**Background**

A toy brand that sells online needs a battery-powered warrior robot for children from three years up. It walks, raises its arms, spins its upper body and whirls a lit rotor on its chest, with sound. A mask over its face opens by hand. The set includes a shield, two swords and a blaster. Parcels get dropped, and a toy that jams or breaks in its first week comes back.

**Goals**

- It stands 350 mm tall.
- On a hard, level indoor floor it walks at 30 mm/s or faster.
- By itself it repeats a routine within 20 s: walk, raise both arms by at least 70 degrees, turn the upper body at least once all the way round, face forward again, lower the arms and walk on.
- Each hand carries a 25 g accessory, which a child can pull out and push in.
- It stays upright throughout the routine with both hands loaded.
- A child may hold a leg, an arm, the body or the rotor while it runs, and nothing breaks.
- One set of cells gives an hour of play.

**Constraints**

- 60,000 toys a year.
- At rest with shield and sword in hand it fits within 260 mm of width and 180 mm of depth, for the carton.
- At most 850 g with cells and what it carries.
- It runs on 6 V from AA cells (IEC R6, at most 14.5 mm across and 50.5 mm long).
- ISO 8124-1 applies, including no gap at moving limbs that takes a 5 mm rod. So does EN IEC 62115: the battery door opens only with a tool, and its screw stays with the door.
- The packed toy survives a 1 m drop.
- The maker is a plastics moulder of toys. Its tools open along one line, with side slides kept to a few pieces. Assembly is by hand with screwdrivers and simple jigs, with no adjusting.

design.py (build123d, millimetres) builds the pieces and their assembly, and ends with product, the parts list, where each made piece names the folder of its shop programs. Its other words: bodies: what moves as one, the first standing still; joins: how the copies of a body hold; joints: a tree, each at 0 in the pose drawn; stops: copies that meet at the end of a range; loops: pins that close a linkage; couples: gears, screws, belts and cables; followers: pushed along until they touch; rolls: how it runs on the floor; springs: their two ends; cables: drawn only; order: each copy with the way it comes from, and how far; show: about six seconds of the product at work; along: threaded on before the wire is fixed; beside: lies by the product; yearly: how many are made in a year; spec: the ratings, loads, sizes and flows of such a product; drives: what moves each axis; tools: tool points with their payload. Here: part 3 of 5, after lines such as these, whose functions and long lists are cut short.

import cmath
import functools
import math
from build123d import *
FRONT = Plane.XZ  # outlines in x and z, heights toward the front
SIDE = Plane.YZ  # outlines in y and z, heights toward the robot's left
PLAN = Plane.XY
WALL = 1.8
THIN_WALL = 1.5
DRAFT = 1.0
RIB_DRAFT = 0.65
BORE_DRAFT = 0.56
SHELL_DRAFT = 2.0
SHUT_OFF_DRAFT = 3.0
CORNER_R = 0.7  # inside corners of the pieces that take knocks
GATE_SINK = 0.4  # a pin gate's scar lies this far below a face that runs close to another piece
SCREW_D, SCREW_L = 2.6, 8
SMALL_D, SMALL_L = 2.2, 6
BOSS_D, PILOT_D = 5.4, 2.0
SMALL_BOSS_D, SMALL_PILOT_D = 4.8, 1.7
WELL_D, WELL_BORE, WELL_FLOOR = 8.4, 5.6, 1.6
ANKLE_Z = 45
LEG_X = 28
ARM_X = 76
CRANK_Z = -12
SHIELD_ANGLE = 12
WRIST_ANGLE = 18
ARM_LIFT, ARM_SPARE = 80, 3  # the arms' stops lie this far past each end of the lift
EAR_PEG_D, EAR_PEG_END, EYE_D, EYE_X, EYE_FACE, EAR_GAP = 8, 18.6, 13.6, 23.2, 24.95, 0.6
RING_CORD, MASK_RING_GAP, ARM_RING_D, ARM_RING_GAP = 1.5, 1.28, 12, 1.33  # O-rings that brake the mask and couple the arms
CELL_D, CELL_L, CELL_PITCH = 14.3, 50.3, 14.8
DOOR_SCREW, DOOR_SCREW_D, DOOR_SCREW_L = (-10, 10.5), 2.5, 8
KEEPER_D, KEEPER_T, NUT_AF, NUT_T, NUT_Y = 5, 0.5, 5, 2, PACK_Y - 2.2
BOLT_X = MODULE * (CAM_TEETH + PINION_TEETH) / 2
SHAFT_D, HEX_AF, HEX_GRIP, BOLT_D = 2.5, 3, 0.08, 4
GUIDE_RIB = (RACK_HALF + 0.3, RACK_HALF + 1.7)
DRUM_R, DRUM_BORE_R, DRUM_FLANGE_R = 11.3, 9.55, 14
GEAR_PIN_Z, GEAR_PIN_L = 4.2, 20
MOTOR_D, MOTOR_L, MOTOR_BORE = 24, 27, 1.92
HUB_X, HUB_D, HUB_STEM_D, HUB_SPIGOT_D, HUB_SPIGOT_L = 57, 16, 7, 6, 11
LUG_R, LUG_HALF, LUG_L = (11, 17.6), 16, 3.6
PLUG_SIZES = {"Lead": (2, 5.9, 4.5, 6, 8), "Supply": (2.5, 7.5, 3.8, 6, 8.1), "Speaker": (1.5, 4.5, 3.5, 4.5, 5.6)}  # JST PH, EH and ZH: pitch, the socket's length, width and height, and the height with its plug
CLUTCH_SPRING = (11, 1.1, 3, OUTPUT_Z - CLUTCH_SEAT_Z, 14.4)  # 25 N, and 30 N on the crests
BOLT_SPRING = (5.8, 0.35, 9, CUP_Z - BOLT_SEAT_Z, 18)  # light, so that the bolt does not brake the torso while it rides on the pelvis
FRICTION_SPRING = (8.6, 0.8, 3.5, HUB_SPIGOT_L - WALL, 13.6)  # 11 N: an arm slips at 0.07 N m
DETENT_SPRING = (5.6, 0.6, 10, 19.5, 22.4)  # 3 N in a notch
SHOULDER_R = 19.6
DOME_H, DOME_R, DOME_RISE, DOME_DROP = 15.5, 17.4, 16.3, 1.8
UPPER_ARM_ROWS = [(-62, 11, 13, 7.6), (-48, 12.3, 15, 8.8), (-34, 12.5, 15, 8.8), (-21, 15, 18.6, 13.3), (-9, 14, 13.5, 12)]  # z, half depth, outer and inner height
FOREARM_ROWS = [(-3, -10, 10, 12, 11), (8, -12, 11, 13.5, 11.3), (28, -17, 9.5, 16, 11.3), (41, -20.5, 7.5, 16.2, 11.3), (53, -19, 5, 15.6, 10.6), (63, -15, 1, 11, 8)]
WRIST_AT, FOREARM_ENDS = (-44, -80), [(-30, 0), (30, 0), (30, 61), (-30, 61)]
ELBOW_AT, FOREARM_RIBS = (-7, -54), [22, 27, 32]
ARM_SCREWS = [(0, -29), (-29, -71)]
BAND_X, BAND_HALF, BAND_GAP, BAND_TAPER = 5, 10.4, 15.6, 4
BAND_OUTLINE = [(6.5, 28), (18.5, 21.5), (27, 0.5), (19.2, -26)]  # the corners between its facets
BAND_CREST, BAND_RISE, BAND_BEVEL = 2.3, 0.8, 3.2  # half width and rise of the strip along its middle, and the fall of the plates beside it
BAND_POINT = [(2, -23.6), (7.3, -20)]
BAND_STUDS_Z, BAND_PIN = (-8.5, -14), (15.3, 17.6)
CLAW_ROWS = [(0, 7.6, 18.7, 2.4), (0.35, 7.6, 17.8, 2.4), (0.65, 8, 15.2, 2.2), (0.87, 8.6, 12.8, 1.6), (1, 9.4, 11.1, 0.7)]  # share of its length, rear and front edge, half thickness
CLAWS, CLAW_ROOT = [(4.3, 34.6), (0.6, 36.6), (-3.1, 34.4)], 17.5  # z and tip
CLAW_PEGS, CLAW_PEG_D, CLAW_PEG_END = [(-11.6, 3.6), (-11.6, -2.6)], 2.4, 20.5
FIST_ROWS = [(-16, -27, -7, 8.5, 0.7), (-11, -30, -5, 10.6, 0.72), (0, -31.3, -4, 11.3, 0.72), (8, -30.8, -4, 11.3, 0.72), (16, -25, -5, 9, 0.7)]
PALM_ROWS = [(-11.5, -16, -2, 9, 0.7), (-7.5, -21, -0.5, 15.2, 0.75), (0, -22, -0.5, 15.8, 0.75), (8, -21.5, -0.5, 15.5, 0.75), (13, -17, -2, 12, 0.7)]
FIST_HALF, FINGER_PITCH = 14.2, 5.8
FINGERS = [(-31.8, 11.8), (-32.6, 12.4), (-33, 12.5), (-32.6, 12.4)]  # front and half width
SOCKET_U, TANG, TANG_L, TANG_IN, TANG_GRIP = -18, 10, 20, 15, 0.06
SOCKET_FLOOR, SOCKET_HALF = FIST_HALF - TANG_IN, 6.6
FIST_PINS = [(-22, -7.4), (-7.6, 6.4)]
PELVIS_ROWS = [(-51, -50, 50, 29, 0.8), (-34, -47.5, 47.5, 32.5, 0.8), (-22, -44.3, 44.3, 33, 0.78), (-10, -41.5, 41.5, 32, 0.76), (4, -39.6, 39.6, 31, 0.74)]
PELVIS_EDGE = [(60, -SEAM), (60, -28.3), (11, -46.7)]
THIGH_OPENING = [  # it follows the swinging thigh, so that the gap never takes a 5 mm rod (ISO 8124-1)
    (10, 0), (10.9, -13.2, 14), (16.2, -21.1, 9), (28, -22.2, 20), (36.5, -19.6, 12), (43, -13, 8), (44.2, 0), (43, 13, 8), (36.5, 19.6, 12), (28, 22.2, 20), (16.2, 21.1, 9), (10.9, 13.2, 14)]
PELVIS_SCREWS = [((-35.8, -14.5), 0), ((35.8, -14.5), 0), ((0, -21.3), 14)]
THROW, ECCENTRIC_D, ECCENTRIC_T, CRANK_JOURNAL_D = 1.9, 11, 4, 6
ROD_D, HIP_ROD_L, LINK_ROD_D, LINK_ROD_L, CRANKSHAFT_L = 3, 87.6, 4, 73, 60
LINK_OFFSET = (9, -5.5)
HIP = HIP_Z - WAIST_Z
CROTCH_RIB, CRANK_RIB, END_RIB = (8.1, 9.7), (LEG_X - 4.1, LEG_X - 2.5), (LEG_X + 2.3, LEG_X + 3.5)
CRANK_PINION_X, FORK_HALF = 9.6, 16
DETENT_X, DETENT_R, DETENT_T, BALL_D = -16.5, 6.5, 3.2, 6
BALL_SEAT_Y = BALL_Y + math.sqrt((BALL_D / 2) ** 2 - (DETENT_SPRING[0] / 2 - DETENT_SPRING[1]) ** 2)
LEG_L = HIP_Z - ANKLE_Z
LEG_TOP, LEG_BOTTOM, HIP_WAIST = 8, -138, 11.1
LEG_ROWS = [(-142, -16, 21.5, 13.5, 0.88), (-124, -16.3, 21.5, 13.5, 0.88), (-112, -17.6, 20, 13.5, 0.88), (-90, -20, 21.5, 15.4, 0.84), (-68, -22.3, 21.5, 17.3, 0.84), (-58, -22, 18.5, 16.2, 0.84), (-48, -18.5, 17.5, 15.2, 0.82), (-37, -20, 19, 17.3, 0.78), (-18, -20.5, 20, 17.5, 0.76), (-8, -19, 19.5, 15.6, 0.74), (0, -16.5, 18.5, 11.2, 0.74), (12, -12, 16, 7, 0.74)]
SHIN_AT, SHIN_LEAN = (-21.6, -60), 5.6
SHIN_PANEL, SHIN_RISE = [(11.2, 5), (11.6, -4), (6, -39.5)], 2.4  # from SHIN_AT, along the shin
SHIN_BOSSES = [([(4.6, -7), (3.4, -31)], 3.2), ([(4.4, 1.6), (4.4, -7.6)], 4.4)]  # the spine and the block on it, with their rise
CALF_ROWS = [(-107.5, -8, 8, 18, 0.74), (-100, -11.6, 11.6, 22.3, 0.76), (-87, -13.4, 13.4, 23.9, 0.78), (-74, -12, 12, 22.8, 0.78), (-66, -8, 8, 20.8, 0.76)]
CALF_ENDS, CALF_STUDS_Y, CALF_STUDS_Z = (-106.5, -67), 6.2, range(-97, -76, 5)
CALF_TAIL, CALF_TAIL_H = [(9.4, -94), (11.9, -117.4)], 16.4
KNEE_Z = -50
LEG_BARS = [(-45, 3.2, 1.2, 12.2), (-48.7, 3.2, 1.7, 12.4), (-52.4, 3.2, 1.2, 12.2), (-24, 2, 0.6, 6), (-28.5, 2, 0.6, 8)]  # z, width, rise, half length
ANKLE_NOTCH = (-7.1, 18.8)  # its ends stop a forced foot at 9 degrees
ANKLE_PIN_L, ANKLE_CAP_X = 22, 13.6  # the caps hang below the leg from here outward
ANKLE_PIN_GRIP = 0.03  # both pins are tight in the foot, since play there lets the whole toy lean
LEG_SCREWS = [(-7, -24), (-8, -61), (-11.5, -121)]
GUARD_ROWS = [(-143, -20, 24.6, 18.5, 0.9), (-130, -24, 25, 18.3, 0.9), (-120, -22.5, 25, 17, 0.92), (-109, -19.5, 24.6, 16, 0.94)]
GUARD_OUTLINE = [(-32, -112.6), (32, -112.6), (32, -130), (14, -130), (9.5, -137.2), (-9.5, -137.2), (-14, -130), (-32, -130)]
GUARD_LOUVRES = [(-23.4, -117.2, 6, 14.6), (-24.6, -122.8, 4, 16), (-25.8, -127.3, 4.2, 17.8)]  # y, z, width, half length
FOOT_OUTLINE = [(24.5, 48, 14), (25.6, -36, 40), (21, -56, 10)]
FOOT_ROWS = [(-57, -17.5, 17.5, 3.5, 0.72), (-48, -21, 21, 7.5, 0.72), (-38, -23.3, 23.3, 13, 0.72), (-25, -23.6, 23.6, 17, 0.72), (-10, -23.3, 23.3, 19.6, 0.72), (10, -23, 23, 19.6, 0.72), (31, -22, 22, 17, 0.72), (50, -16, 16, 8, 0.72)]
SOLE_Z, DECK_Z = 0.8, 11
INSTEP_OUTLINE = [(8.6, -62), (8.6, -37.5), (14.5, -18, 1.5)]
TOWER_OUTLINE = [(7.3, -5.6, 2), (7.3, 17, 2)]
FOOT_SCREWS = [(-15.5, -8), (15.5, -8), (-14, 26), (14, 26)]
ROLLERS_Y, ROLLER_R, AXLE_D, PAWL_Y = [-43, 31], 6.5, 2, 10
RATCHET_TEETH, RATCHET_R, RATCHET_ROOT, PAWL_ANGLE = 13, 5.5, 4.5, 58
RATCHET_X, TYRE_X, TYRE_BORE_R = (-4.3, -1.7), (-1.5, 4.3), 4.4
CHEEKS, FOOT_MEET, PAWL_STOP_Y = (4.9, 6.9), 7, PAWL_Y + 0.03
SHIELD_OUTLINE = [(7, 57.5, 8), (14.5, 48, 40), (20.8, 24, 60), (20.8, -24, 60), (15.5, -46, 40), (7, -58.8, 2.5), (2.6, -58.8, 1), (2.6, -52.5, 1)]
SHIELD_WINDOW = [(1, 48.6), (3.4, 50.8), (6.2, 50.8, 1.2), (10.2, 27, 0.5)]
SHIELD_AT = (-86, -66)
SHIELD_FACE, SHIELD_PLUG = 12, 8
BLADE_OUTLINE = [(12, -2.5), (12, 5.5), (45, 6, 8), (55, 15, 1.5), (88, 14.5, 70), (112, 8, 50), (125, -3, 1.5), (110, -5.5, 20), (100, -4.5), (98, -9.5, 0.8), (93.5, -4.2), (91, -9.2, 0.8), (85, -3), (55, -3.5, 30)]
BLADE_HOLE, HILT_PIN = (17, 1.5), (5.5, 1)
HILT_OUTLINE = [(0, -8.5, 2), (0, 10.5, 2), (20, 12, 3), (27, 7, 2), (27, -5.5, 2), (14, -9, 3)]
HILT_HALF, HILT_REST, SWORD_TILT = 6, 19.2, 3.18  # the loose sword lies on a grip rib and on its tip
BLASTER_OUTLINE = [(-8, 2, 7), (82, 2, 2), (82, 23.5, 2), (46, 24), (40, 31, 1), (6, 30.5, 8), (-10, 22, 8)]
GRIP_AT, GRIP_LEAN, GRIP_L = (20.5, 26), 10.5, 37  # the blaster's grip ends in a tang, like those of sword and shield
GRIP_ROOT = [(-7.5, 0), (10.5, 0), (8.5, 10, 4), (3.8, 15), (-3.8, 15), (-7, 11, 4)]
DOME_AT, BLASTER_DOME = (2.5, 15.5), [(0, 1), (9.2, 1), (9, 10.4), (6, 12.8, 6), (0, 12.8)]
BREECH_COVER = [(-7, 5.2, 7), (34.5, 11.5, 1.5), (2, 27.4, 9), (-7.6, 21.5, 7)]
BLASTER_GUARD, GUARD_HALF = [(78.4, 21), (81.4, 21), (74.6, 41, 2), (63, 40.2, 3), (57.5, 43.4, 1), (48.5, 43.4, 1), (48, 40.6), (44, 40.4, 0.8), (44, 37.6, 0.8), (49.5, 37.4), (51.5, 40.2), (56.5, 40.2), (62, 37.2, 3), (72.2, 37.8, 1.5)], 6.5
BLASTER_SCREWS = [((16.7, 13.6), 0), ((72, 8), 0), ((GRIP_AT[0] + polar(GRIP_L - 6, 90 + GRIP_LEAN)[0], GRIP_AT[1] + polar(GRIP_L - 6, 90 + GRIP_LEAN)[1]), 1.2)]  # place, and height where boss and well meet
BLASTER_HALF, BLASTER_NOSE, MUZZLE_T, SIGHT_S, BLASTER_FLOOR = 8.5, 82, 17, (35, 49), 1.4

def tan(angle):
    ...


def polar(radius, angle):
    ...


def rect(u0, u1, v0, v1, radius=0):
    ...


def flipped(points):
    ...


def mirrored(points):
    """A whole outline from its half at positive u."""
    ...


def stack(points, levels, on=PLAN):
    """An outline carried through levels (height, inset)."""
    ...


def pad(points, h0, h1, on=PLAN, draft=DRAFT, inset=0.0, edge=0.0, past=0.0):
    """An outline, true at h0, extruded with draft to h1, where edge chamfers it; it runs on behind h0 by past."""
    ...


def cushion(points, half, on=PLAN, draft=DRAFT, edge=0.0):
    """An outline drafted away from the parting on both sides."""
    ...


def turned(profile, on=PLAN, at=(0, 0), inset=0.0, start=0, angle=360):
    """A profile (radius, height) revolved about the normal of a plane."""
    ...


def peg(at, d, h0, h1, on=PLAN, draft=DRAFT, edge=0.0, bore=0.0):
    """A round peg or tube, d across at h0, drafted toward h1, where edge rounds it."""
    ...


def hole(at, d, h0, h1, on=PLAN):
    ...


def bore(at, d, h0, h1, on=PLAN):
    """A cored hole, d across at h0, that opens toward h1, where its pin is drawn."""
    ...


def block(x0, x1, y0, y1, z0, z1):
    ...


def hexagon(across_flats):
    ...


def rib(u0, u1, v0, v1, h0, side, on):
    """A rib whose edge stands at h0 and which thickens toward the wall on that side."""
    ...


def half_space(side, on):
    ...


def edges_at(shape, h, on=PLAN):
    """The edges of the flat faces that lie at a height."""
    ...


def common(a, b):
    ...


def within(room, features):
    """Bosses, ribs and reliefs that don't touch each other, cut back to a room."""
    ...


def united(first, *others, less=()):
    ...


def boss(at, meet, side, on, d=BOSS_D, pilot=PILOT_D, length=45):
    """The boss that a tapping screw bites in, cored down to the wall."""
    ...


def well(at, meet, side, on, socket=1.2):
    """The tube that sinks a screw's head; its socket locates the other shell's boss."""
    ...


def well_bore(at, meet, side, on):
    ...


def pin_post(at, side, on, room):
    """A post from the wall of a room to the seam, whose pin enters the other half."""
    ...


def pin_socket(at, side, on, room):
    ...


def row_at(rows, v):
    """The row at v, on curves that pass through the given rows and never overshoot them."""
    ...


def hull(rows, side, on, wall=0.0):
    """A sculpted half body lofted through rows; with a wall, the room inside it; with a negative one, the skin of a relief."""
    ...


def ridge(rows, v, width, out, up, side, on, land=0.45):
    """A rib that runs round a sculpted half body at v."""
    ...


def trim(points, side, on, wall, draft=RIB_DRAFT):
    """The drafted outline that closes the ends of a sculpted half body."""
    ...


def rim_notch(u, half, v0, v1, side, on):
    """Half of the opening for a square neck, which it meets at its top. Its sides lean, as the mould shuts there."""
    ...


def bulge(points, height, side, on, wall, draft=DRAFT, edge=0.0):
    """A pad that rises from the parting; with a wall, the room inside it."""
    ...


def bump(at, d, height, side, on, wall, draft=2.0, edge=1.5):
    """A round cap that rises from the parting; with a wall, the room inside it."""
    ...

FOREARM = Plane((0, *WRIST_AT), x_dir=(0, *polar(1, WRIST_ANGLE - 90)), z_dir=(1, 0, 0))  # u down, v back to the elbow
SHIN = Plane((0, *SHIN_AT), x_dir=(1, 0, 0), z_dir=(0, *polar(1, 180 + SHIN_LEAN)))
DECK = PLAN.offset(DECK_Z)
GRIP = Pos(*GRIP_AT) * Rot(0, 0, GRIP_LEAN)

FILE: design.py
def make_eccentric():
    with BuildPart() as part:
        add(hole((0, THROW), ECCENTRIC_D, -ECCENTRIC_T / 2, ECCENTRIC_T / 2))
        add(peg((0, 0), CRANK_JOURNAL_D, -ECCENTRIC_T / 2, CRANK_RIB[0] + 0.1 - LEG_X, edge=0.3, draft=0.5))
        add(pad(hexagon(HEX_AF - HEX_GRIP), -8, 3, draft=0), mode=Mode.SUBTRACT)
        add(hole((0, THROW + 2.4), 2.6, -0.6, 3), mode=Mode.SUBTRACT)
    return part.part


def rod(d, length, chamfer=0.3):
    with BuildPart() as part:
        add(turned([(0, 0), (d / 2 - chamfer, 0), (d / 2, chamfer), (d / 2, length - chamfer), (d / 2 - chamfer, length), (0, length)]))
    return part.part


def make_hip_rod():
    return rod(ROD_D, HIP_ROD_L)


def make_link_rod():
    return rod(LINK_ROD_D, LINK_ROD_L)


def coil(outside, wire, coils, fitted, free):
    with BuildPart() as part:
        with BuildSketch():
            Circle(outside / 2)
            Circle(outside / 2 - wire, mode=Mode.SUBTRACT)
        extrude(amount=fitted)
    return part.part


def make_clutch_spring():
    return coil(*CLUTCH_SPRING)


def make_bolt_spring():
    return coil(*BOLT_SPRING)


def make_friction_spring():
    return coil(*FRICTION_SPRING)


def make_detent_spring():
    return coil(*DETENT_SPRING)


# Arms


def dome(inset=0.0):
    return turned([(0, 4), (DOME_R, 4), (DOME_R - 1, DOME_H + 8, 16), (7.5, DOME_H + DOME_RISE - 0.6, 16), (0, DOME_H + DOME_RISE)], SIDE, (0, -DOME_DROP), inset, start=37)


@functools.cache
def arm_body(side, wall=0.0):
    """The left arm's outer (side 1) or inner (side -1) half."""
    k = 0 if side > 0 else 1
    upper = common(hull([(r[0], -r[1], r[1], r[2 + k], 0.72) for r in UPPER_ARM_ROWS], side, SIDE, wall), trim(rect(-30, 30, -59, -10), side, SIDE, 0))
    fore = common(hull([(*r[:3], r[3 + k], 0.78) for r in FOREARM_ROWS], side, FOREARM, wall), trim(FOREARM_ENDS, side, FOREARM, wall))
    shoulder = bump((0, 0), 2 * SHOULDER_R, DOME_H + 0.3 if side > 0 else ARM_X - HUB_X, side, SIDE, wall, RIB_DRAFT, 0.6)
    return united(shoulder, *[dome(wall)] * (side > 0), upper, fore, bump(ELBOW_AT, 14, 18.4 if side > 0 else 13.6, side, SIDE, wall))


def wrist_notch(side):
    return rim_notch(0, 6.1, -1.5, 3.3, side, FOREARM)


@functools.cache
def make_left_arm_outer():
    with BuildPart() as part:
        add(arm_body(1))
        add([ridge([(*r[:4], 0.78) for r in FOREARM_ROWS], v, 3.2, -0.7, 1.1, 1, FOREARM) for v in FOREARM_RIBS])
        add(arm_body(1, WALL), mode=Mode.SUBTRACT)
        add(within(arm_body(1, WALL / 2), [boss(at, 0, 1, SIDE) for at in ARM_SCREWS]))
        add([bore(at, CLAW_PEG_D + 0.1, CLAW_PEG_END - 2, 35, SIDE) for at in CLAW_PEGS], mode=Mode.SUBTRACT)
        add(wrist_notch(1), mode=Mode.SUBTRACT)
    return part.part


@functools.cache
def make_left_arm_inner():
    face = HUB_X - ARM_X
    with BuildPart() as part:
        add(arm_body(-1))
        add(arm_body(-1, WALL), mode=Mode.SUBTRACT)
        add(within(arm_body(-1, WALL / 2), [well(at, 0, -1, SIDE) for at in ARM_SCREWS]))
        add([well_bore(at, 0, -1, SIDE) for at in ARM_SCREWS], mode=Mode.SUBTRACT)
        add(hole((0, 0), HUB_SPIGOT_D + 0.2, face - 1, face + 3, SIDE), mode=Mode.SUBTRACT)
        lug = [polar(LUG_R[k], 90 + ARM_LIFT / 2 + s * LUG_HALF) for k, s in ((0, -1), (1, -1), (1, 0), (1, 1), (0, 1))]
        add(pad(lug, face - LUG_L / 2, face - LUG_L, SIDE, past=LUG_L / 2 + 1))  # stop lug, in a fan in the torso's side
        add(pad(lug, face + 3, face - LUG_L + WALL, SIDE, inset=1.65), mode=Mode.SUBTRACT)
        add(wrist_notch(-1), mode=Mode.SUBTRACT)
    return part.part


def other_hand(piece, about=SIDE):
    with BuildPart() as part:
        add(piece)
        mirror(about=about, mode=Mode.REPLACE)
    return part.part


def make_right_arm_outer():
    return other_hand(make_left_arm_outer())


def make_right_arm_inner():
    return other_hand(make_left_arm_inner())


@functools.cache
def band_body(wall=0.0):
    """Flat plates that fall away from a crest, narrow downward, and end in a blunt point before and behind the arm."""
    (tip_x, tip_z), (x, z) = BAND_POINT
    point = [(-8, z - 0.3)] if wall else [(-8, tip_z - 0.3), (tip_x, tip_z)]
    front = pad([*point, (x, z), (x + (40 - z) * tan(BAND_TAPER), 40), (-8, 40)], -40, 40, FRONT, 0, wall)
    plates = stack(mirrored(BAND_OUTLINE), [(-2 * wall, wall), (BAND_CREST, wall + 0.1), (BAND_HALF + 0.4, wall + BAND_BEVEL)], SIDE)
    body = common(plates, front)
    body = body.fillet(CORNER_R, body.faces().sort_by(Axis.X)[-1].edges()) if wall > 1 else body
    return united(body, less=[pad(rect(-BAND_GAP, BAND_GAP, -40, -5), 0, 13, SIDE, -SHUT_OFF_DRAFT, -wall, past=4)])


def make_shoulder_band():
    """Half of the band: two alike close round each shoulder, and the pin of each enters the socket of the other."""
    (y0, z0), (y1, z1) = BAND_OUTLINE[2:]
    face = lambda z: y0 + (y1 - y0) * (z - z0) / (z1 - z0)
    block_z, stud_z = BAND_STUDS_Z
    with BuildPart() as part:
        add(band_body())
        add(pad(mirrored([*BAND_OUTLINE[:3], (face(block_z), block_z)]), 0, BAND_CREST, SIDE, 3, -BAND_RISE, 0.4))
        for s in (1, -1):
            add(pad([(s * (face(z) + out), z) for z, out in ((block_z + 2, -1), (block_z + 1.6, 1.1), (block_z - 2, 1.1), (block_z - 2, -1))], 0, 3, SIDE, 5, edge=0.4))
            add(turned([(0, 0), (2, 0), (1.8, 1.8, 1.3), (0, 1.9)], SIDE, (s * (face(stud_z) - 0.7), stud_z), start=37))
        add(band_body(THIN_WALL), mode=Mode.SUBTRACT)
        add([pin_post(BAND_PIN, 1, SIDE, band_body(THIN_WALL / 2)), pin_socket((-BAND_PIN[0], BAND_PIN[1]), 1, SIDE, band_body(THIN_WALL / 2))])
        add(peg((0, 0), 2 * SHOULDER_R + 0.24, -1, 13, SIDE, RIB_DRAFT), mode=Mode.SUBTRACT)
        add(pad(rect(-BAND_GAP - 2, BAND_GAP + 2, -12, 0), 0, 13, SIDE, past=1), mode=Mode.SUBTRACT)
    return part.part


def claw(z, tip):
    on = Plane((0, 0, z), x_dir=(0, -1, 0), z_dir=(0, 0, 1))
    rows = [(CLAW_ROOT + share * (tip - CLAW_ROOT), *sizes, 0.55) for share, *sizes in CLAW_ROWS]
    return united(hull(rows, 1, on), hull(rows, -1, on))


@functools.cache
def make_left_spike_cluster():
    """Three short claws on the front of the dome, pointing outward."""
    with BuildPart() as part:
        for z, tip in CLAWS:
            add(claw(z, tip))
        add(dome(-0.05), mode=Mode.SUBTRACT)
        add([peg(at, CLAW_PEG_D, 28.5, CLAW_PEG_END, SIDE, BORE_DRAFT, 0.4) for at in CLAW_PEGS])
    return part.part


def make_right_spike_cluster():
    return other_hand(make_left_spike_cluster())

@functools.cache
def fist_body(wall=0.0):
    fingers = common(hull(FIST_ROWS, 1, SIDE, wall), trim(rect(-40, 5, -FIST_HALF, FIST_HALF), 1, SIDE, wall))
    palm = common(hull(PALM_ROWS, 1, SIDE, wall), trim(rect(-40, 5, -10.5, 12.4), 1, SIDE, wall))
    return united(fingers, palm, bulge(rect(-5, 4, -6, 6), 6, 1, SIDE, wall))


def finger(z, front, half):
    plan = [(-1, front), (half, front + 0.4, 10), (half + 0.5, -12), (-1, -12)]
    return common(Pos(0, 0, z) * cushion(plan, FINGER_PITCH / 2 - 0.15, draft=8, edge=1.1), half_space(1, SIDE))


def fist_socket(bottom=SOCKET_FLOOR):
    """The socket for a weapon's tang."""
    half = (TANG - TANG_GRIP) / 2
    return cushion(rect(SOCKET_U - half, SOCKET_U + half, bottom, 60), half, SIDE)


@functools.cache
def fist_half():
    with BuildPart() as part:
        add(fist_body())
        add([finger(-11 + k * FINGER_PITCH, front, half) for k, (front, half) in enumerate(FINGERS)])
        add(pad(rect(2.1, 3.9, -7.2, 7.2), 0, 7.2, SIDE))  # wrist flange, trapped in the forearm
        add(fist_body(WALL), mode=Mode.SUBTRACT)
        add(within(fist_body(WALL / 2), [rib(SOCKET_U - SOCKET_HALF, SOCKET_U + SOCKET_HALF, SOCKET_FLOOR - 1.35, SOCKET_FLOOR - 0.05, 0, 1, SIDE)]))
        add(fist_socket(), mode=Mode.SUBTRACT)
    return part.part


def make_fist_left_half():
    u0, u1, v0, v1 = SOCKET_U - SOCKET_HALF, SOCKET_U + SOCKET_HALF, SOCKET_FLOOR + 2.2, SOCKET_FLOOR + 3.9
    with BuildPart() as part:
        add(fist_half())
        add(within(fist_body(WALL / 2), [rib(u0, u1, v0, v1, -SOCKET_HALF, 1, SIDE)]))  # a closed ring grips the tang, so that it cannot wedge the seam open
        add([pin_post(at, 1, SIDE, fist_body(WALL / 2)) for at in FIST_PINS])
        add(fist_socket(), mode=Mode.SUBTRACT)
    return part.part


def make_fist_right_half():
    with BuildPart() as part:
        add(fist_half())
        add([pin_socket(at, 1, SIDE, fist_body(WALL / 2)) for at in FIST_PINS])
        mirror(about=SIDE, mode=Mode.REPLACE)
    return part.part


# Pelvis


@functools.cache
def pelvis_body(side, wall=0.0):
    return common(hull(PELVIS_ROWS, side, FRONT, wall), trim(mirrored(PELVIS_EDGE), side, FRONT, wall))


def waist_opening():
    return hole((0, 0), 2 * DRUM_R + 0.3, -4, 1)


def thigh_openings():
    return [pad(points, -60, -29.5, draft=0) for points in pair(THIGH_OPENING)]


def pelvis_half(side, reliefs):
    with BuildPart() as part:
        add(pelvis_body(side))
        add([turned([(0, s * 41.4), (3.3, s * 41.4), (4.4, s * 44.2, 4), (2.9, s * 47.3, 4), (0, s * 47.6)], SIDE, (0, -14), start=90 * side, angle=180) for s in (1, -1)])  # hip studs
        for height, outlines in reliefs:
            add(within(hull(PELVIS_ROWS, side, FRONT, -height), [pad(points, side * 36, side * 15, FRONT, -DRAFT) for points in outlines]))
        add(pelvis_body(side, WALL), mode=Mode.SUBTRACT)
        add(thigh_openings(), mode=Mode.SUBTRACT)
        for s in (1, -1):  # bearing ribs
            add(within(pelvis_body(side, WALL / 2), [rib(s * CROTCH_RIB[0], s * CROTCH_RIB[1], -48, HIP + 5, 0, side, FRONT), rib(s * CRANK_RIB[0], s * CRANK_RIB[1], CRANK_Z - 5.5, CRANK_Z + 5.5, 0, side, FRONT), rib(s * 42.1, s * 50, HIP - 2.9, HIP + 3.5, 0, side, FRONT)]))
        stops = [END_RIB, (-END_RIB[1], -END_RIB[0]), (CRANK_PINION_X + GUIDE_RIB[0], CRANK_PINION_X + GUIDE_RIB[1])]  # they keep eccentrics and pinion in place
        add(within(pelvis_body(side, WALL / 2), [rib(x0, x1, CRANK_Z - 5.5, CRANK_Z + 5.5, 0, side, FRONT) for x0, x1 in stops] + [rib(CRANK_PINION_X - GUIDE_RIB[1], CRANK_PINION_X - GUIDE_RIB[0], CRANK_Z - 5.2, CRANK_Z + 1.6, 0, side, FRONT)]))
        add([hole((0, HIP), ROD_D + 0.06, -HIP_ROD_L / 2 - 0.2, HIP_ROD_L / 2 + 0.2, SIDE), hole((0, CRANK_Z), CRANK_JOURNAL_D + 0.15, -30, 30, SIDE)], mode=Mode.SUBTRACT)
        add([hole((0, CRANK_Z), CRANK_JOURNAL_D + 1.4, s * (END_RIB[0] - 0.5), s * (END_RIB[1] + 0.4), SIDE) for s in (1, -1)], mode=Mode.SUBTRACT)  # clear of the eccentrics' gates
        add([waist_opening(), hole((BOLT_X, 0), BOLT_D + 0.5, -4, 1)], mode=Mode.SUBTRACT)
    return part.part


def pair(points):
    return [points, flipped(points)]


def make_pelvis_front():
    apron = mirrored([(16, -3), (16.3, -13), (8.6, -44.6)])
    belly = [mirrored([(11.6 - 1.7 * k, -13 - 6.2 * k), (10.2 - 1.7 * k, -18.2 - 6.2 * k)]) for k in range(3)] + [mirrored([(6.6, -34), (4.7, -43)])] + pair([(14, -3.6), (10.6, -3.6), (6.8, -7.6), (6.8, -11.9), (11, -11.9), (13.8, -6.5)])
    pouches = [[(-29.3, -18.8), (-17.6, -18.8), (-13.8, -34.5), (-17.8, -34.5), (-22.2, -27.5), (-29.3, -26.7)], [(24.5, -12.4, 1), (30.4, -29.3), (17, -34.4)]]
    bars = [rect(-37, -18.6, -10.8, -9.2), rect(-39, -17.8, -17.4, -15.8)] + [[(29.3 + 1.8 * k, -9.8 - 4.7 * k), (37 + 1.4 * k, -6.8 - 4.7 * k), (37.4 + 1.4 * k, -8.4 - 4.7 * k), (29.8 + 1.8 * k, -11.4 - 4.7 * k)] for k in range(3)]
    louvres = [[(23.2 - 0.85 * k, -20.6 - 2.6 * k), (25.7 + 0.75 * k, -19.7 - 2 * k), (26 + 0.75 * k, -20.7 - 2 * k), (22.85 - 0.85 * k, -21.7 - 2.6 * k)] for k in range(5)]
    rivets = [rect(x - 1, x + 1, z - 1, z + 1, 0.9) for x, z in ((-26.6, -22.6), (-23, -22.6), (-19.4, -22.6), (-18.6, -27))]
    link_z = HIP + LINK_OFFSET[1]
    with BuildPart() as part:
        add(pelvis_half(1, [(0.8, [apron]), (2.0, belly), (1.2, pouches + bars), (1.7, louvres + rivets)]))
        add(peg((0, -37.6), 5.4, 33, 34.7, FRONT, 5, 0.4, bore=3))  # ring on the crotch plate
        add(peg((0, -6.6), 7.4, 31.5, 34.4, FRONT, 5, 0.8, bore=1.8))  # buckle
        add([peg((s * 15.9, z), 2.2, 30.4, 32.9, FRONT, 5, 0.7) for s in (1, -1) for z in (-5.5, -9.3)])
        add(within(pelvis_body(1, WALL / 2), [boss(at, meet, 1, FRONT) for at, meet in PELVIS_SCREWS]))
        add([pad(rect(s * CROTCH_RIB[0], s * CROTCH_RIB[1], link_z - LINK_ROD_D / 2 + 0.1, link_z + LINK_ROD_D / 2 - 0.1), 0, LINK_ROD_D / 2 + 0.05 - LINK_OFFSET[0], FRONT, RIB_DRAFT) for s in (1, -1)])  # fingers keep the link rod in its slots
    return part.part


def make_pelvis_back():
    link_z, r = HIP + LINK_OFFSET[1], LINK_ROD_D / 2
    with BuildPart() as part:
        add(pelvis_half(-1, [(1.0, pair([(13, -12), (30, -12), (28, -30), (13, -36)]))]))
        add(within(pelvis_body(-1, WALL / 2), [well(at, meet, -1, FRONT) for at, meet in PELVIS_SCREWS]))
        add(within(pelvis_body(-1, WALL / 2), [rib(s * (END_RIB[0] + 0.2), s * 33.6, CRANK_Z - 5.4, CRANK_Z + 0.6, 0, -1, FRONT) for s in (1, -1)]))  # webs from the wells to the end ribs
        add(within(pelvis_body(-1, WALL / 2), [rib(-CROTCH_RIB[0] - 0.5, CROTCH_RIB[0] + 0.5, link_z + s * (r - 0.1), link_z + s * (r + 1.2), 3 - LINK_OFFSET[0], -1, FRONT) for s in (1, -1)]))  # the link rod's saddle
        add(within(pelvis_body(-1, WALL / 2), [peg((DETENT_X, CRANK_Z), BALL_D + 2.8, -DETENT_R - 0.3, -45, FRONT, -RIB_DRAFT)]))  # guides the detent's ball and spring
        add(bore((DETENT_X, CRANK_Z), BALL_D - 0.12, -BALL_SEAT_Y - DETENT_SPRING[3], -DETENT_R, FRONT), mode=Mode.SUBTRACT)
        add([well_bore(at, meet, -1, FRONT) for at, meet in PELVIS_SCREWS], mode=Mode.SUBTRACT)
        add(pad([(-1, link_z - r - 0.13), (LINK_OFFSET[0] + r, link_z - r, r - 0.1), (LINK_OFFSET[0] + r, link_z + r, r - 0.1), (-1, link_z + r + 0.13)], -10.5, 10.5, SIDE, 0), mode=Mode.SUBTRACT)
    return part.part


# Legs


def shin_pad(outline, rise, wall=0.0):
    """Half of a plate on the shin, drafted away from the leg's seam."""
    top, bottom, half = outline[0][1], outline[-1][1], max(u for u, v in outline)
    profile = [(p.Y, p.Z) for v, h in ((top, rise), (bottom, rise), (bottom, -10), (top, -10)) for p in [SHIN.from_local_coords((0, v, h))]]
    edges = [(-8, top + 1), (outline[0][0], top + 1), *outline[1:-1], (outline[-1][0], bottom - 1), (-8, bottom - 1)]
    return common(pad(profile, 0, half + 2, SIDE, 3, wall, past=1.5 * (wall > 0)), pad(edges, 0, rise + 1, SHIN, 8, wall, past=6))


@functools.cache
def leg_body(outer, wall=0.0):
    """The half of a leg that lies toward +x, with its half of the shin panel and the ankle guard, and one calf pod."""
    y, z = SHIN_AT
    shin = [(y + (z - v) * tan(SHIN_LEAN), v) for v in (-112, -50)]
    outline = [(-30, LEG_TOP), (30, LEG_TOP), (30, -150), (-30, -150), (-30, -118), *shin, (-30, -44)]
    body = common(common(hull(LEG_ROWS, 1, SIDE, wall), trim(outline, 1, SIDE, wall)), trim(rect(-40, 40, LEG_BOTTOM, 20), 1, SIDE, wall, SHUT_OFF_DRAFT))
    plate = [bulge(rect(-9.5, 9.5, -38.5, -16.5, 3), 22.3, 1, SIDE, wall, edge=1)] * outer
    pod = common(hull(CALF_ROWS, 1, SIDE, wall), trim(rect(-20, 20, *CALF_ENDS), 1, SIDE, wall, 2))
    guard = common(hull(GUARD_ROWS, 1, SIDE, wall), trim(GUARD_OUTLINE, 1, SIDE, wall))
    ankle = [bulge(rect(-7.6, 7.6, -137, -114.5, 7.4), 22.5, 1, SIDE, wall, edge=1.6), bump((0, -135), 14, 25, 1, SIDE, wall, SHUT_OFF_DRAFT, 3.5)]
    return united(body, bump((0, KNEE_Z), 14.5, 21.3, 1, SIDE, wall, edge=2.5), *plate, shin_pad(SHIN_PANEL, SHIN_RISE, wall), pod, bulge(mirrored(CALF_TAIL), CALF_TAIL_H, 1, SIDE, wall, edge=0.8), guard, *ankle)


def ankle_notches():
    """For the foot's tower, and under the ankle cap."""
    return [pad(rect(*ANKLE_NOTCH, LEG_BOTTOM - 6, LEG_BOTTOM + 2.6), 0, 7.7, SIDE, past=1), pad(rect(-7.3, 7.3, LEG_BOTTOM - 7, LEG_BOTTOM + 3.6), 0, ANKLE_CAP_X, SIDE, past=1)]


@functools.cache
def leg_half(outer):
    room, slot, crank = leg_body(outer, WALL / 2), ECCENTRIC_D / 2 + 0.08, CRANK_Z - HIP
    hip_face, (link_y, link_z) = 13.9 if outer else LEG_X - CROTCH_RIB[1] - 0.25, LINK_OFFSET
    pin_end, r = ANKLE_PIN_L / 2 + 0.6, ROD_D / 2 + 0.04
    ankle_boss = turned([(r + 0.05, 7.2), (3.5, 7.2), (3.7, 25), (0.9, 25), (1.05, pin_end), (r, pin_end)], SIDE, (0, -LEG_L), start=37)
    with BuildPart() as part:
        add(leg_body(outer))
        add([bar(row_at(LEG_ROWS, z)[1] - out, z, width, half) for z, width, out, half in LEG_BARS])
        add([bar(y, z, width, half) for y, z, width, half in GUARD_LOUVRES])
        for outline, rise in SHIN_BOSSES:
            add(shin_pad(outline, rise))
        add([peg((s * CALF_STUDS_Y, z), 2.8, 16, row_at(CALF_ROWS, z)[3] - 0.1, SIDE, 3, 0.8) for z in CALF_STUDS_Z for s in (1, -1)])
        add(pad(mirrored([(FORK_HALF - 3, LEG_TOP - 1), (FORK_HALF, LEG_TOP + 2, 2), (FORK_HALF - 1, crank - 3, 6), (10, crank + 5, 2), (slot, crank + 5, 0.8), (slot, crank - THROW - slot - 0.3, 4.5)]), 0, 1.8, SIDE, 0))  # the eccentric runs in this fork
        add(leg_body(outer, WALL), mode=Mode.SUBTRACT)
        add([peg((0, 0), 7, 10, hip_face, SIDE), peg((0, 0), 7, 10, 5, SIDE)])
        add(within(room, [ankle_boss, rib(link_y - 0.6, link_y + 0.6, link_z - LEG_L - 5, link_z - LEG_L + 2, pin_end, 1, SIDE), rib(3, 15, -17.3, -16, 1.8, 1, SIDE)]))  # the ankle's pins end at a step and at a rib
        add(within(room, [boss(at, 0, 1, SIDE) if outer else well(at, 0, 1, SIDE) for at in LEG_SCREWS]))
        if outer:  # the link rod's end stop
            add(within(room, [rib(link_y - 0.6, link_y + 0.6, link_z - 3, link_z + 3, LINK_ROD_L / 2 + 0.4 - LEG_X, 1, SIDE)]))
        add([bore((0, 0), ROD_D + 0.1, HIP_WAIST, x, SIDE) for x in (0, 20)], mode=Mode.SUBTRACT)
        if not outer:
            add([well_bore(at, 0, 1, SIDE) for at in LEG_SCREWS] + [hole(LINK_OFFSET, LINK_ROD_D + 3, 5, 20, SIDE)], mode=Mode.SUBTRACT)
        add(ankle_notches(), mode=Mode.SUBTRACT)
    return part.part


def bar(front, z, width, half):
    """A chamfered bar across the front of a leg."""
    plan = [(-1, front, 0), (half, front + half * tan(SHELL_DRAFT), 5), (half + 0.4, front + 11), (-1, front + 11)]
    return common(Pos(0, 0, z) * cushion(plan, width / 2 + 0.1, draft=12, edge=0.8), pad(rect(-60, 0, z - width / 2, z + width / 2), 0, 30, SIDE, RIB_DRAFT))


def make_left_leg_outer():
    with BuildPart() as part:
        add(leg_half(True))
        add(pad(rect(-6, 6, -20.5, -18.2, 0.8), 21, 30, SIDE))  # weapon holder
    return part.part


def make_left_leg_inner():
    return other_hand(leg_half(False))


def make_right_leg_outer():
    return other_hand(leg_half(True))


def make_right_leg_inner():
    with BuildPart() as part:
        add(leg_half(False))
        add(united(turned([(0, 12), (7.2, 12), (6.4, 16.4), (3.5, 19.2, 6), (0, 19.4)], SIDE, (5, -31)), less=[leg_body(False, WALL / 2)]))
    return part.part


def make_parallel_link():
    with BuildPart() as part:
        add(pad(rect(-3.4, 3.4, -LEG_L, 0), -1.5, 1.5, SIDE, 0))
        for z, d in ((0, LINK_ROD_D), (-LEG_L, ROD_D)):
            add([peg((0, z), d + 4.6, 0, s * 4.7, SIDE) for s in (1, -1)])
            add([bore((0, z), d + 0.12, 0, x, SIDE) for x in (-6, 6)], mode=Mode.SUBTRACT)
    return part.part


# Feet


@functools.cache
def foot_body(wall=0.0):
    return common(hull(FOOT_ROWS, 1, DECK, wall), pad(mirrored(FOOT_OUTLINE), 0, 30, DECK, 6, 2 + wall, past=3))


@functools.cache
def frame_body(wall=0.0):
    deck = pad(mirrored(FOOT_OUTLINE), SOLE_Z, DECK_Z - wall, draft=5, inset=wall, edge=1, past=wall)
    instep = common(common(hull(FOOT_ROWS, 1, DECK, wall + 0.2), pad(mirrored(FOOT_OUTLINE), -3, 30, DECK, 6, 1.9 + wall)), pad(mirrored(INSTEP_OUTLINE), -4, 30, DECK, inset=wall - 0.05))
    return united(deck, instep, pad(mirrored(TOWER_OUTLINE), DECK_Z - 4, ANKLE_Z + 4.5 + (wall > 1) - wall * (wall < 1), draft=RIB_DRAFT, inset=wall - 0.1))


def tower_holes(x0, x1):
    return [hole((y, ANKLE_Z + z), ROD_D - ANKLE_PIN_GRIP, x0, x1, SIDE) for y, z in ((0, 0), LINK_OFFSET)]


@functools.cache
def make_left_foot_frame():
    r = AXLE_D / 2 + 0.08
    with BuildPart() as part:
        add(frame_body())
        add(within(hull(FOOT_ROWS, 1, DECK, -0.7), [pad(rect(-half, half, y - 0.8, y + 0.8), 25, 8, DECK, -3) for y, half in ((-35, 6.5), (-31, 8))] + [pad(rect(-2, 2, -28, -20, 1), 25, 8, DECK, -3)]))
        add([pad(rect(*across, y, y + 7, 1.5), SOLE_Z, DECK_Z - 0.8, draft=draft, edge=0.8) for across, draft in (((24, 28.3), 7), ((-26.6, -22.5), 4)) for y in (-30, -16, -2, 12)])  # outriggers, and low ribs on the inner side
        add(frame_body(WALL), mode=Mode.SUBTRACT)
        add(pad(rect(-CHEEKS[0], CHEEKS[0], ROLLERS_Y[1] - 7.5, ROLLERS_Y[1] + PAWL_STOP_Y), DECK_Z - 3, DECK_Z + 1, draft=0), mode=Mode.SUBTRACT)  # its rear edge stops the heel pawl
        add(within(frame_body(WALL / 2), [pad(rect(-CHEEKS[0] - 0.5, CHEEKS[0] + 0.5, ROLLERS_Y[0] + PAWL_STOP_Y, ROLLERS_Y[0] + PAWL_STOP_Y + 1.2), DECK_Z - WALL, 32, draft=-RIB_DRAFT)]))  # stops the toe pawl
        for y in ROLLERS_Y:  # cheeks with slots for axle and pawl
            add(within(frame_body(WALL / 2), [pad(rect(s * (CHEEKS[0] + 0.1), s * x, at - 2.3, at + 2.3), SOLE_Z + 1.7, 32, draft=-RIB_DRAFT) for s in (1, -1) for at, x in ((y, 8.1), (y + PAWL_Y, 10.2 if y < 0 else 8.1))]))
            add([pad([(at - r - 0.05, 2), (at + r + 0.05, 2), (at + r, ROLLER_R + AXLE_D / 2 + 0.02, 1), (at - r, ROLLER_R + AXLE_D / 2 + 0.02, 1)], -CHEEKS[1] - 0.25, CHEEKS[1] + 0.25, SIDE, 0) for at in (y, y + PAWL_Y)], mode=Mode.SUBTRACT)
        add([hole(at, BOSS_D + 0.3, DECK_Z - 3, DECK_Z + 1) for at in FOOT_SCREWS] + tower_holes(-9, 9), mode=Mode.SUBTRACT)
    return part.part


def make_right_foot_frame():
    return other_hand(make_left_foot_frame())


def make_foot_upper():
    with BuildPart() as part:
        add(foot_body())
        add(foot_body(WALL), mode=Mode.SUBTRACT)
        add(within(hull(FOOT_ROWS, 1, DECK, WALL / 2), [boss(at, FOOT_MEET, 1, PLAN) for at in FOOT_SCREWS]))
        add([pad(mirrored(INSTEP_OUTLINE), -1, 30, DECK, inset=-0.2), pad(mirrored(TOWER_OUTLINE), -1, 30, DECK, RIB_DRAFT, -0.3)], mode=Mode.SUBTRACT)
    return part.part


def make_sole_plate():
    top = SOLE_Z + 1.6
    with BuildPart() as part:
        add(pad(mirrored(FOOT_OUTLINE), SOLE_Z, top, draft=5, inset=WALL + 0.15))
        add([peg(at, WELL_D, top, FOOT_MEET + 1.2) for at in FOOT_SCREWS])
        add([pad(rect(-18, 18, y - 0.65, y + 0.65), top, DECK_Z - WALL, draft=RIB_DRAFT) for y in (-15, 18.4)])
        fillet([edge for edge in edges_at(part.part, top) if abs(edge.center().X) < 20 and -20 < edge.center().Y < 32], CORNER_R)
        for y in ROLLERS_Y:
            add([pad(rect(s * (CHEEKS[0] + 0.3), s * CHEEKS[1], at - 0.9, at + 0.9), top, ROLLER_R - AXLE_D / 2 - 0.12, draft=0) for s in (1, -1) for at in (y, y + PAWL_Y)])
            add(pad(rect(-CHEEKS[0], CHEEKS[0], y - 6.3, y + 6.3), 0, 4, draft=0), mode=Mode.SUBTRACT)
        add([well_bore(at, FOOT_MEET, -1, PLAN) for at in FOOT_SCREWS], mode=Mode.SUBTRACT)
    return part.part


def make_roller():
    pitch = 360 / RATCHET_TEETH
    teeth = [point for k in range(RATCHET_TEETH) for a in [PAWL_ANGLE + 2 + k * pitch] for point in (polar(RATCHET_ROOT, a), polar(RATCHET_R, a), polar(RATCHET_R, a + 4))]
    with BuildPart() as part:
        add(pad(teeth, *RATCHET_X, SIDE, 0))
        add(peg((0, 0), 2 * TYRE_BORE_R + 0.06, RATCHET_X[1], TYRE_X[1] - GATE_SINK, SIDE, 0.5))
        add(hole((0, 0), 4.4, -4.7, 0, SIDE))
        add(hole((0, 0), AXLE_D - 0.04, -6, 6, SIDE), mode=Mode.SUBTRACT)
    return part.part


def make_tyre():
    with BuildPart() as part:
        add(turned([(TYRE_BORE_R - 0.1, TYRE_X[0]), (ROLLER_R, TYRE_X[0], 0.6), (ROLLER_R, TYRE_X[1], 0.6), (TYRE_BORE_R - 0.1, TYRE_X[1])], SIDE))
    return part.part


def make_pawl():
    y, z = polar(RATCHET_ROOT + 0.1, PAWL_ANGLE)
    tip = [(y - PAWL_Y, z), (polar(6.4, PAWL_ANGLE)[0] - PAWL_Y, polar(6.4, PAWL_ANGLE)[1])]
    with BuildPart() as part:
        add(pad([*tip, (-4, 4.9), (0.6, 1.4), (-1, -1), (-4.6, 3.1)], RATCHET_X[0], RATCHET_X[1] - 0.2, SIDE, 0))
        add([peg((0, 0), 3.8, -3, x, SIDE, 0.5) for x in (-4.7, 4.7)])
        add([peg((0, 0), AXLE_D, s * 4.7, s * (CHEEKS[1] - 0.1), SIDE, 0, 0.3) for s in (1, -1)])
    return part.part


# Weapons


@functools.cache
def shield_body(wall=0.0):
    lug = lambda angle, points, height: Rot(0, 0, angle) * bulge(points, height, 1, PLAN, wall, 4, 1.4)
    bowl = turned([(0, -2 * wall), (28, -2 * wall), (27, 7.5, 5), (15, SHIELD_FACE, 20), (0, SHIELD_FACE)], inset=wall, start=90)
    lugs = [lug(a, [(14, -6.3), (30, -6.3), (40, -4.6, 2), (40, 4.6, 2), (30, 6.3), (14, 6.3)], SHIELD_FACE + 0.9) for a in (0, 180)]
    lugs += [lug(a, rect(22, 36.3, -6.4, 6.4, 1.6), 7) for a in (31, 149, 211, 329)]
    return united(bulge(mirrored(SHIELD_OUTLINE), 4.5, 1, PLAN, wall, 6, 1), bowl, bump((0, 0), 61, 3.6, 1, PLAN, wall, 6, 0.8), *lugs)


def make_shield():
    top = SHIELD_FACE
    with BuildPart() as part:
        add(shield_body())
        add(pad(mirrored([(15, -22), (11.5, -42, 20), (6, -50, 2)]), 4, 5.4, draft=25))
        add([Rot(0, 0, a) * peg((31.3, 0), 4.6, 6.5, 7.8, draft=10, edge=0.5) for a in (31, 149, 211, 329)])
        add([pad(rect(s * 17, s * 31, v - 0.8, v + 0.8), top, top + 1.6, draft=15) for s in (1, -1) for v in (-2.6, 2.6)])
        add(turned([(10.1, top - 0.5), (12.3, top - 0.5), (11.5, top + 1.2), (10.2, top + 1.2)]))
        add(shield_body(THIN_WALL), mode=Mode.SUBTRACT)
        rim, window = (united(pad(mirrored(SHIELD_WINDOW), 0, top, draft=draft, inset=inset, past=past), less=[peg((0, 0), d, -2, 7, draft=-2)]) for top, draft, inset, past, d in ((3.5, -2, -1.5, 0, 58), (6, 2, 0, 1, 61)))
        add(rim)
        add(window, mode=Mode.SUBTRACT)
        add(Rot(0, 0, SHIELD_ANGLE) * pad(rect(-6.8, 6.8, -6.8, 6.8, 1.5), top - 1, 0, draft=RIB_DRAFT))  # socket for the grip
        add(Rot(0, 0, SHIELD_ANGLE) * pad(rect(-5.13, 5.13, -5.13, 5.13), 0, top - THIN_WALL, draft=BORE_DRAFT, past=1), mode=Mode.SUBTRACT)
        add(bore((0, 0), 4.41, top + 1, -1), mode=Mode.SUBTRACT)
    return part.part


def make_shield_boss():
    with BuildPart() as part:
        add(turned([(0, -3), (1.9, -3), (2.2, -2.7), (2.2, 1.8), (7.8, 1.2), (7.9, 0), (9.6, 0), (9.3, 2.4, 2), (4, 4.2, 14), (0, 4.2)]))
    return part.part


def make_shield_grip():
    """A tang for the fist, and an arm of the same section that is bonded in the shield."""
    arm = Rot(-WRIST_ANGLE, 0, 0) * Pos(0, SHIELD_AT[0] - WRIST_AT[0], SHIELD_AT[1] - WRIST_AT[1])
    half, u0, u1, top = TANG / 2, SOCKET_U - TANG / 2, SOCKET_U + TANG / 2, 26.5
    pockets = [(SOCKET_FLOOR + 4, SOCKET_FLOOR + 7.8), (SOCKET_FLOOR + 9.2, FIST_HALF - WALL - 0.2), (FIST_HALF + 0.2, 19), (20.4, top - 1.9)]  # solid where the fist's ring and rim bear
    with BuildPart() as part:
        add(cushion(rect(u0, u1, SOCKET_FLOOR, top), half, SIDE))
        add(arm * cushion(rect(-SHIELD_PLUG, 18.5, -half, half), half, SIDE))
        for s in (1, -1):
            add([pad(rect(u0 + 1.9, u1 - 1.9, a, b), s * 6, s * 1.1, SIDE) for a, b in pockets], mode=Mode.SUBTRACT)
            add([arm * pad(rect(a, a + 4.9, 1.9 - half, half - 1.9), s * 6, s * 1.1, SIDE) for a in (-6.3, 0.1, 6.5)], mode=Mode.SUBTRACT)
    return part.part


def make_blade():
    spine = [(20.5, -1.2), (20.5, 3.5), (48, 3.5), (58, 9), (88, 8.5, 60), (114, -1.5), (58, -1.2)]
    with BuildPart() as part:
        add(cushion(BLADE_OUTLINE, 1.1, draft=20))
        add(cushion(spine, 1.9, draft=25))
        add([peg((s, 3.5), 3, side * 1.5, side * 2.2, draft=20) for s in (63, 70, 77, 84) for side in (1, -1)])
        add(hole(BLADE_HOLE, 3.1, -3, 3), mode=Mode.SUBTRACT)
    return part.part


@functools.cache
def hilt_body(wall=0.0):
    return united(bulge(HILT_OUTLINE, HILT_HALF, 1, PLAN, wall, 3, 1.4), bulge(rect(-TANG_L, 4, -TANG / 2, TANG / 2), TANG / 2, 1, PLAN, wall))


@functools.cache
def hilt_half():
    with BuildPart() as part:
        add(hilt_body())
        add([pad(rect(s, s + 3.2, -6.5, 11.6 + 0.07 * s, 1), 0, HILT_HALF + 0.9, draft=3, edge=0.9) for s in (2.2, 7.2, 12.2, 17.2)])  # grip ribs
        add(pad([(24, -4.3), (41, -4.3), (44, -6, 1), (40, -9, 4), (20, -9)], 0, 2.2, draft=5, edge=0.6))  # guard prong
        add(peg((24, -11.8), 7.6, 0, 1.6, draft=5, bore=3.6))  # lanyard eye
        add(hilt_body(THIN_WALL), mode=Mode.SUBTRACT)
        add([peg(BLADE_HOLE, 5, 1.15, HILT_HALF - 1, draft=-DRAFT), hole(BLADE_HOLE, 3, 0, 2)])
        add([block(23, 28, -3, 5.9, -1, 1.15), block(23, 28, -0.8, 3.1, -1, 1.95)], mode=Mode.SUBTRACT)
        add([hole((s, 0), 3.6, 2, 7) for s in (-12, -5.5)], mode=Mode.SUBTRACT)
    return part.part


def make_hilt_left():
    with BuildPart() as part:
        add(hilt_half())
        add(pin_post(HILT_PIN, 1, PLAN, hilt_body(THIN_WALL / 2)))
    return part.part


def make_hilt_right():
    with BuildPart() as part:
        add(hilt_half())
        add(pin_socket(HILT_PIN, 1, PLAN, hilt_body(THIN_WALL / 2)))
        mirror(about=PLAN, mode=Mode.REPLACE)
    return part.part


@functools.cache
def blaster_body(side, wall=0.0):
    grip = GRIP * bulge(mirrored([(TANG / 2, 0), (TANG / 2, GRIP_L, 2)]), TANG / 2, side, PLAN, wall, edge=0.8)
    cap = [turned(BLASTER_DOME, at=DOME_AT, inset=wall, start=37)] * (side > 0)  # the side that it lies on is flat
    return united(bulge(BLASTER_OUTLINE, BLASTER_HALF, side, PLAN, wall, 2, 2.2), *cap, grip, GRIP * bulge(GRIP_ROOT, 6.2, side, PLAN, wall, 2, 1))


def blaster_half(side):
    top, room = BLASTER_HALF, blaster_body(side, THIN_WALL / 2)
    with BuildPart() as part:
        add(blaster_body(side))
        add(pad(BLASTER_GUARD, 0, side * GUARD_HALF, draft=1.5, edge=0.4))  # a thin guard stands off the barrel, open toward the grip
        add(pad(BREECH_COVER, side * (top - 0.8), side * (top + 1.8), draft=35))
        add(pad([(49, 16.5), (79, 16.5), (79, 21), (45.6, 21.4)], side * (top - 0.5), side * (top + 1.8), draft=20))
        add(pad([(38, 4.6), (65, 4.6), (65, 7.6), (36, 7.6)], side * (top - 0.5), side * (top + 0.8), draft=20))
        add([pad([(34.4 + 4.4 * k, 15), (36.9 + 4.4 * k, 15), (28.4 + 4.4 * k, 28), (25.9 + 4.4 * k, 28)], side * (top - 0.5), side * (top + 1), draft=15) for k in range(3)])  # louvres
        add(blaster_body(side, THIN_WALL), mode=Mode.SUBTRACT)
        if side > 0:
            add(within(room, [peg(at, 7.2, meet, 12, draft=-DRAFT) for at, meet in BLASTER_SCREWS]))
            add([Pos(0, 0, meet) * turned([(0, -1), (1.2, -1), (1.2, BLASTER_FLOOR), (2.25, BLASTER_FLOOR), (2.45, 14), (0, 14)], at=at) for at, meet in BLASTER_SCREWS], mode=Mode.SUBTRACT)
        else:
            add(within(room, [boss(at, 0, -1, PLAN, SMALL_BOSS_D, SMALL_PILOT_D) for at, meet in BLASTER_SCREWS]))
            add([peg(at, SMALL_BOSS_D, 0, meet, bore=SMALL_PILOT_D + 0.1) for at, meet in BLASTER_SCREWS if meet])
            add([hole(at, SMALL_PILOT_D - 0.1, 0, meet + BLASTER_FLOOR - SMALL_L - 0.55) for at, meet in BLASTER_SCREWS if meet], mode=Mode.SUBTRACT)
        add([hole((MUZZLE_T, 0), 6.1, BLASTER_NOSE - 3, BLASTER_NOSE + 3, SIDE), block(SIGHT_S[0] - 0.05, SIGHT_S[1] + 0.05, 0, 5, -1.55, 1.55)], mode=Mode.SUBTRACT)
    return part.part


def make_blaster_upper():
    return blaster_half(1)


def make_blaster_lower():
    return blaster_half(-1)


def make_blaster_muzzle():
    with BuildPart() as part:
        add(turned([(0, -3.3), (4.2, -3.1), (4.2, -1.85), (3, -1.65), (3, 0.05), (3.9, 0.25), (3.7, 18, 0.8), (0, 18.4)], SIDE, start=90))
        add(peg((0, 0), 3.6, -4, 16.5, SIDE), mode=Mode.SUBTRACT)
    return part.part


def make_blaster_sight():
    s0, s1 = SIGHT_S
    with BuildPart() as part:
        add(turned([(0, 27), (3.3, 27.4, 1), (3.3, 58), (3.8, 59), (3.8, 65.6), (0, 66)], SIDE, (-4.4, 0), start=90))
        add(cushion([(s0, -3), (s1, -3), (s1, 3.65), (s1 + 1.5, 3.65), (s1 + 1.5, 5.2), (s0 - 1.5, 5.2), (s0 - 1.5, 3.65), (s0, 3.65)], 1.5, draft=2))
        add(cushion(rect(s0 - 1, s1 + 1, -1.5, 1.9), 4.6, draft=3, edge=0.7))
        add(peg((-4.4, 0), 4.2, 67, 30, SIDE, RIB_DRAFT), mode=Mode.SUBTRACT)
    return part.part

# Bought parts


def tapping_screw(d, length, head_d, head_h):
    with BuildPart() as part:
        add(turned([(0, -length), (0.1 * d, -length), (d / 2, 0.8 * d - length), (d / 2, 0), (head_d / 2, 0), (head_d / 2, 0.58 * head_h), (head_d / 3, head_h), (0, head_h)]))
        add([block(-a, a, -b, b, 0.5 * head_h, 3) for a, b in ((0.5 * d, 0.25), (0.25, 0.5 * d))], mode=Mode.SUBTRACT)
    return part.part


def make_shell_screw():
    return tapping_screw(SCREW_D, SCREW_L, 4.9, 2.16)


def make_small_screw():
    return tapping_screw(SMALL_D, SMALL_L, 4.2, 1.83)


def make_door_screw():
    with BuildPart() as part:
        add(turned([(0, -DOOR_SCREW_L), (DOOR_SCREW_D / 2 - 0.3, -DOOR_SCREW_L), (DOOR_SCREW_D / 2, 0.3 - DOOR_SCREW_L), (DOOR_SCREW_D / 2, 0), (2.5, 0), (2.5, 1.25), (1.65, 2.1), (0, 2.1)]))
        add([block(-a, a, -b, b, 1.05, 3) for a, b in ((1.25, 0.25), (0.25, 1.25))], mode=Mode.SUBTRACT)
    return part.part


def make_door_nut():
    with BuildPart() as part:
        with BuildSketch():
            RegularPolygon(NUT_AF / 2, 6, major_radius=False)
            Circle(DOOR_SCREW_D / 2, mode=Mode.SUBTRACT)
        extrude(amount=NUT_T)
    return part.part


def make_door_washer():
    with BuildPart() as part:
        add(peg((0, 0), KEEPER_D, 0, KEEPER_T, draft=0, bore=DOOR_SCREW_D - 0.08))
    return part.part


def make_socket(kind):
    """Two ways, above the board; the slot in its wall keys the plug."""
    pitch, length, width, height, mated = PLUG_SIZES[kind]
    x, y = length / 2, width / 2
    with BuildPart() as part:
        add(block(-x, x, -y, y, 0, height))
        add([block(0.5 - x, x - 0.5, 0.5 - y, y - 0.5, 1.2, mated), block(-pitch / 2 - 0.05, pitch / 2 + 0.05, 1, 3, 2, mated)], mode=Mode.SUBTRACT)
    return part.part


def make_plug(kind):
    pitch, length, width, height, mated = PLUG_SIZES[kind]
    x, y = length / 2, width / 2
    with BuildPart() as part:
        add([block(0.48 - x, x - 0.48, 0.48 - y, y - 0.48, 1.2, mated), block(0.05 - pitch / 2, pitch / 2 - 0.05, 1, y, 2.4, mated), block(0.05 - x, x - 0.05, -y, y, mated - 1, mated)])
    return part.part


def make_shoulder_washer():
    with BuildPart() as part:
        add(peg((0, 0), 9, 0, 0.8, draft=0, bore=3.2))
    return part.part


def o_ring(bore_d):
    with BuildPart() as part:
        Torus((bore_d + RING_CORD) / 2, RING_CORD / 2)
    return part.part


def make_mask_ring():
    return o_ring(EAR_PEG_D)


def make_arm_ring():
    return o_ring(ARM_RING_D)


def make_ankle_pin():
    return rod(ROD_D, ANKLE_PIN_L)


def make_detent_ball():
    with BuildPart() as part:
        Sphere(BALL_D / 2)
    return part.part


def make_roller_axle():
    return rod(AXLE_D, 14, 0.2)


def make_gear_pin():
    return rod(SHAFT_D, GEAR_PIN_L, 0.25)


def make_cell():
    with BuildPart() as part:
        add(turned([(0, 0), (6.75, 0), (CELL_D / 2, 0.5), (CELL_D / 2, 48.6), (6.75, 49.1), (2.55, 49.1), (2.55, CELL_L), (0, CELL_L)]))
    return part.part


def make_main_motor():
    """A 260 can with its tag block and disc capacitor; the front face is at z = 0."""
    with BuildPart() as part:
        add(turned([(1.03, -1.6), (3.1, -1.6), (3.1, 0), (MOTOR_D / 2, 0, 0.8), (MOTOR_D / 2, MOTOR_L, 0.8), (4, MOTOR_L), (4, MOTOR_L + 1.8), (0, MOTOR_L + 1.8), (0, MOTOR_L), (1.03, MOTOR_L)]))
        add(block(-5, 5, -14.2, -9, MOTOR_L - 4, MOTOR_L - 0.2))
        add([block(x - 0.8, x + 0.8, -16.2, -14, MOTOR_L - 2.2, MOTOR_L - 1.9) for x in (-3.5, 3.5)])
        add(peg((0, MOTOR_L - 4.4), 4.6, 11.5, 14.2, FRONT, 0, 0.6))
    return part.part


def make_main_motor_shaft():
    with BuildPart() as part:
        add(hole((0, 0), 2, -8.2, MOTOR_L - 0.1))
    return part.part


def make_rotor_motor():
    """A 130 can; the front face is at z = 0."""
    with BuildPart() as part:
        with BuildSketch():
            Circle(10)
            Rectangle(20, 15, mode=Mode.INTERSECT)
        extrude(amount=-25)
        add([hole((0, 0), 6, 0, 1.6), hole((0, 0), 10, -25, -27)] + [block(x - 0.15, x + 0.15, -1, 1, -29, -25) for x in (-7.5, 7.5)])
        add(hole((0, 0), 2.06, -25, 2), mode=Mode.SUBTRACT)
    return part.part


def make_rotor_motor_shaft():
    with BuildPart() as part:
        add(hole((0, 0), 2, -24.9, 9.5))
    return part.part
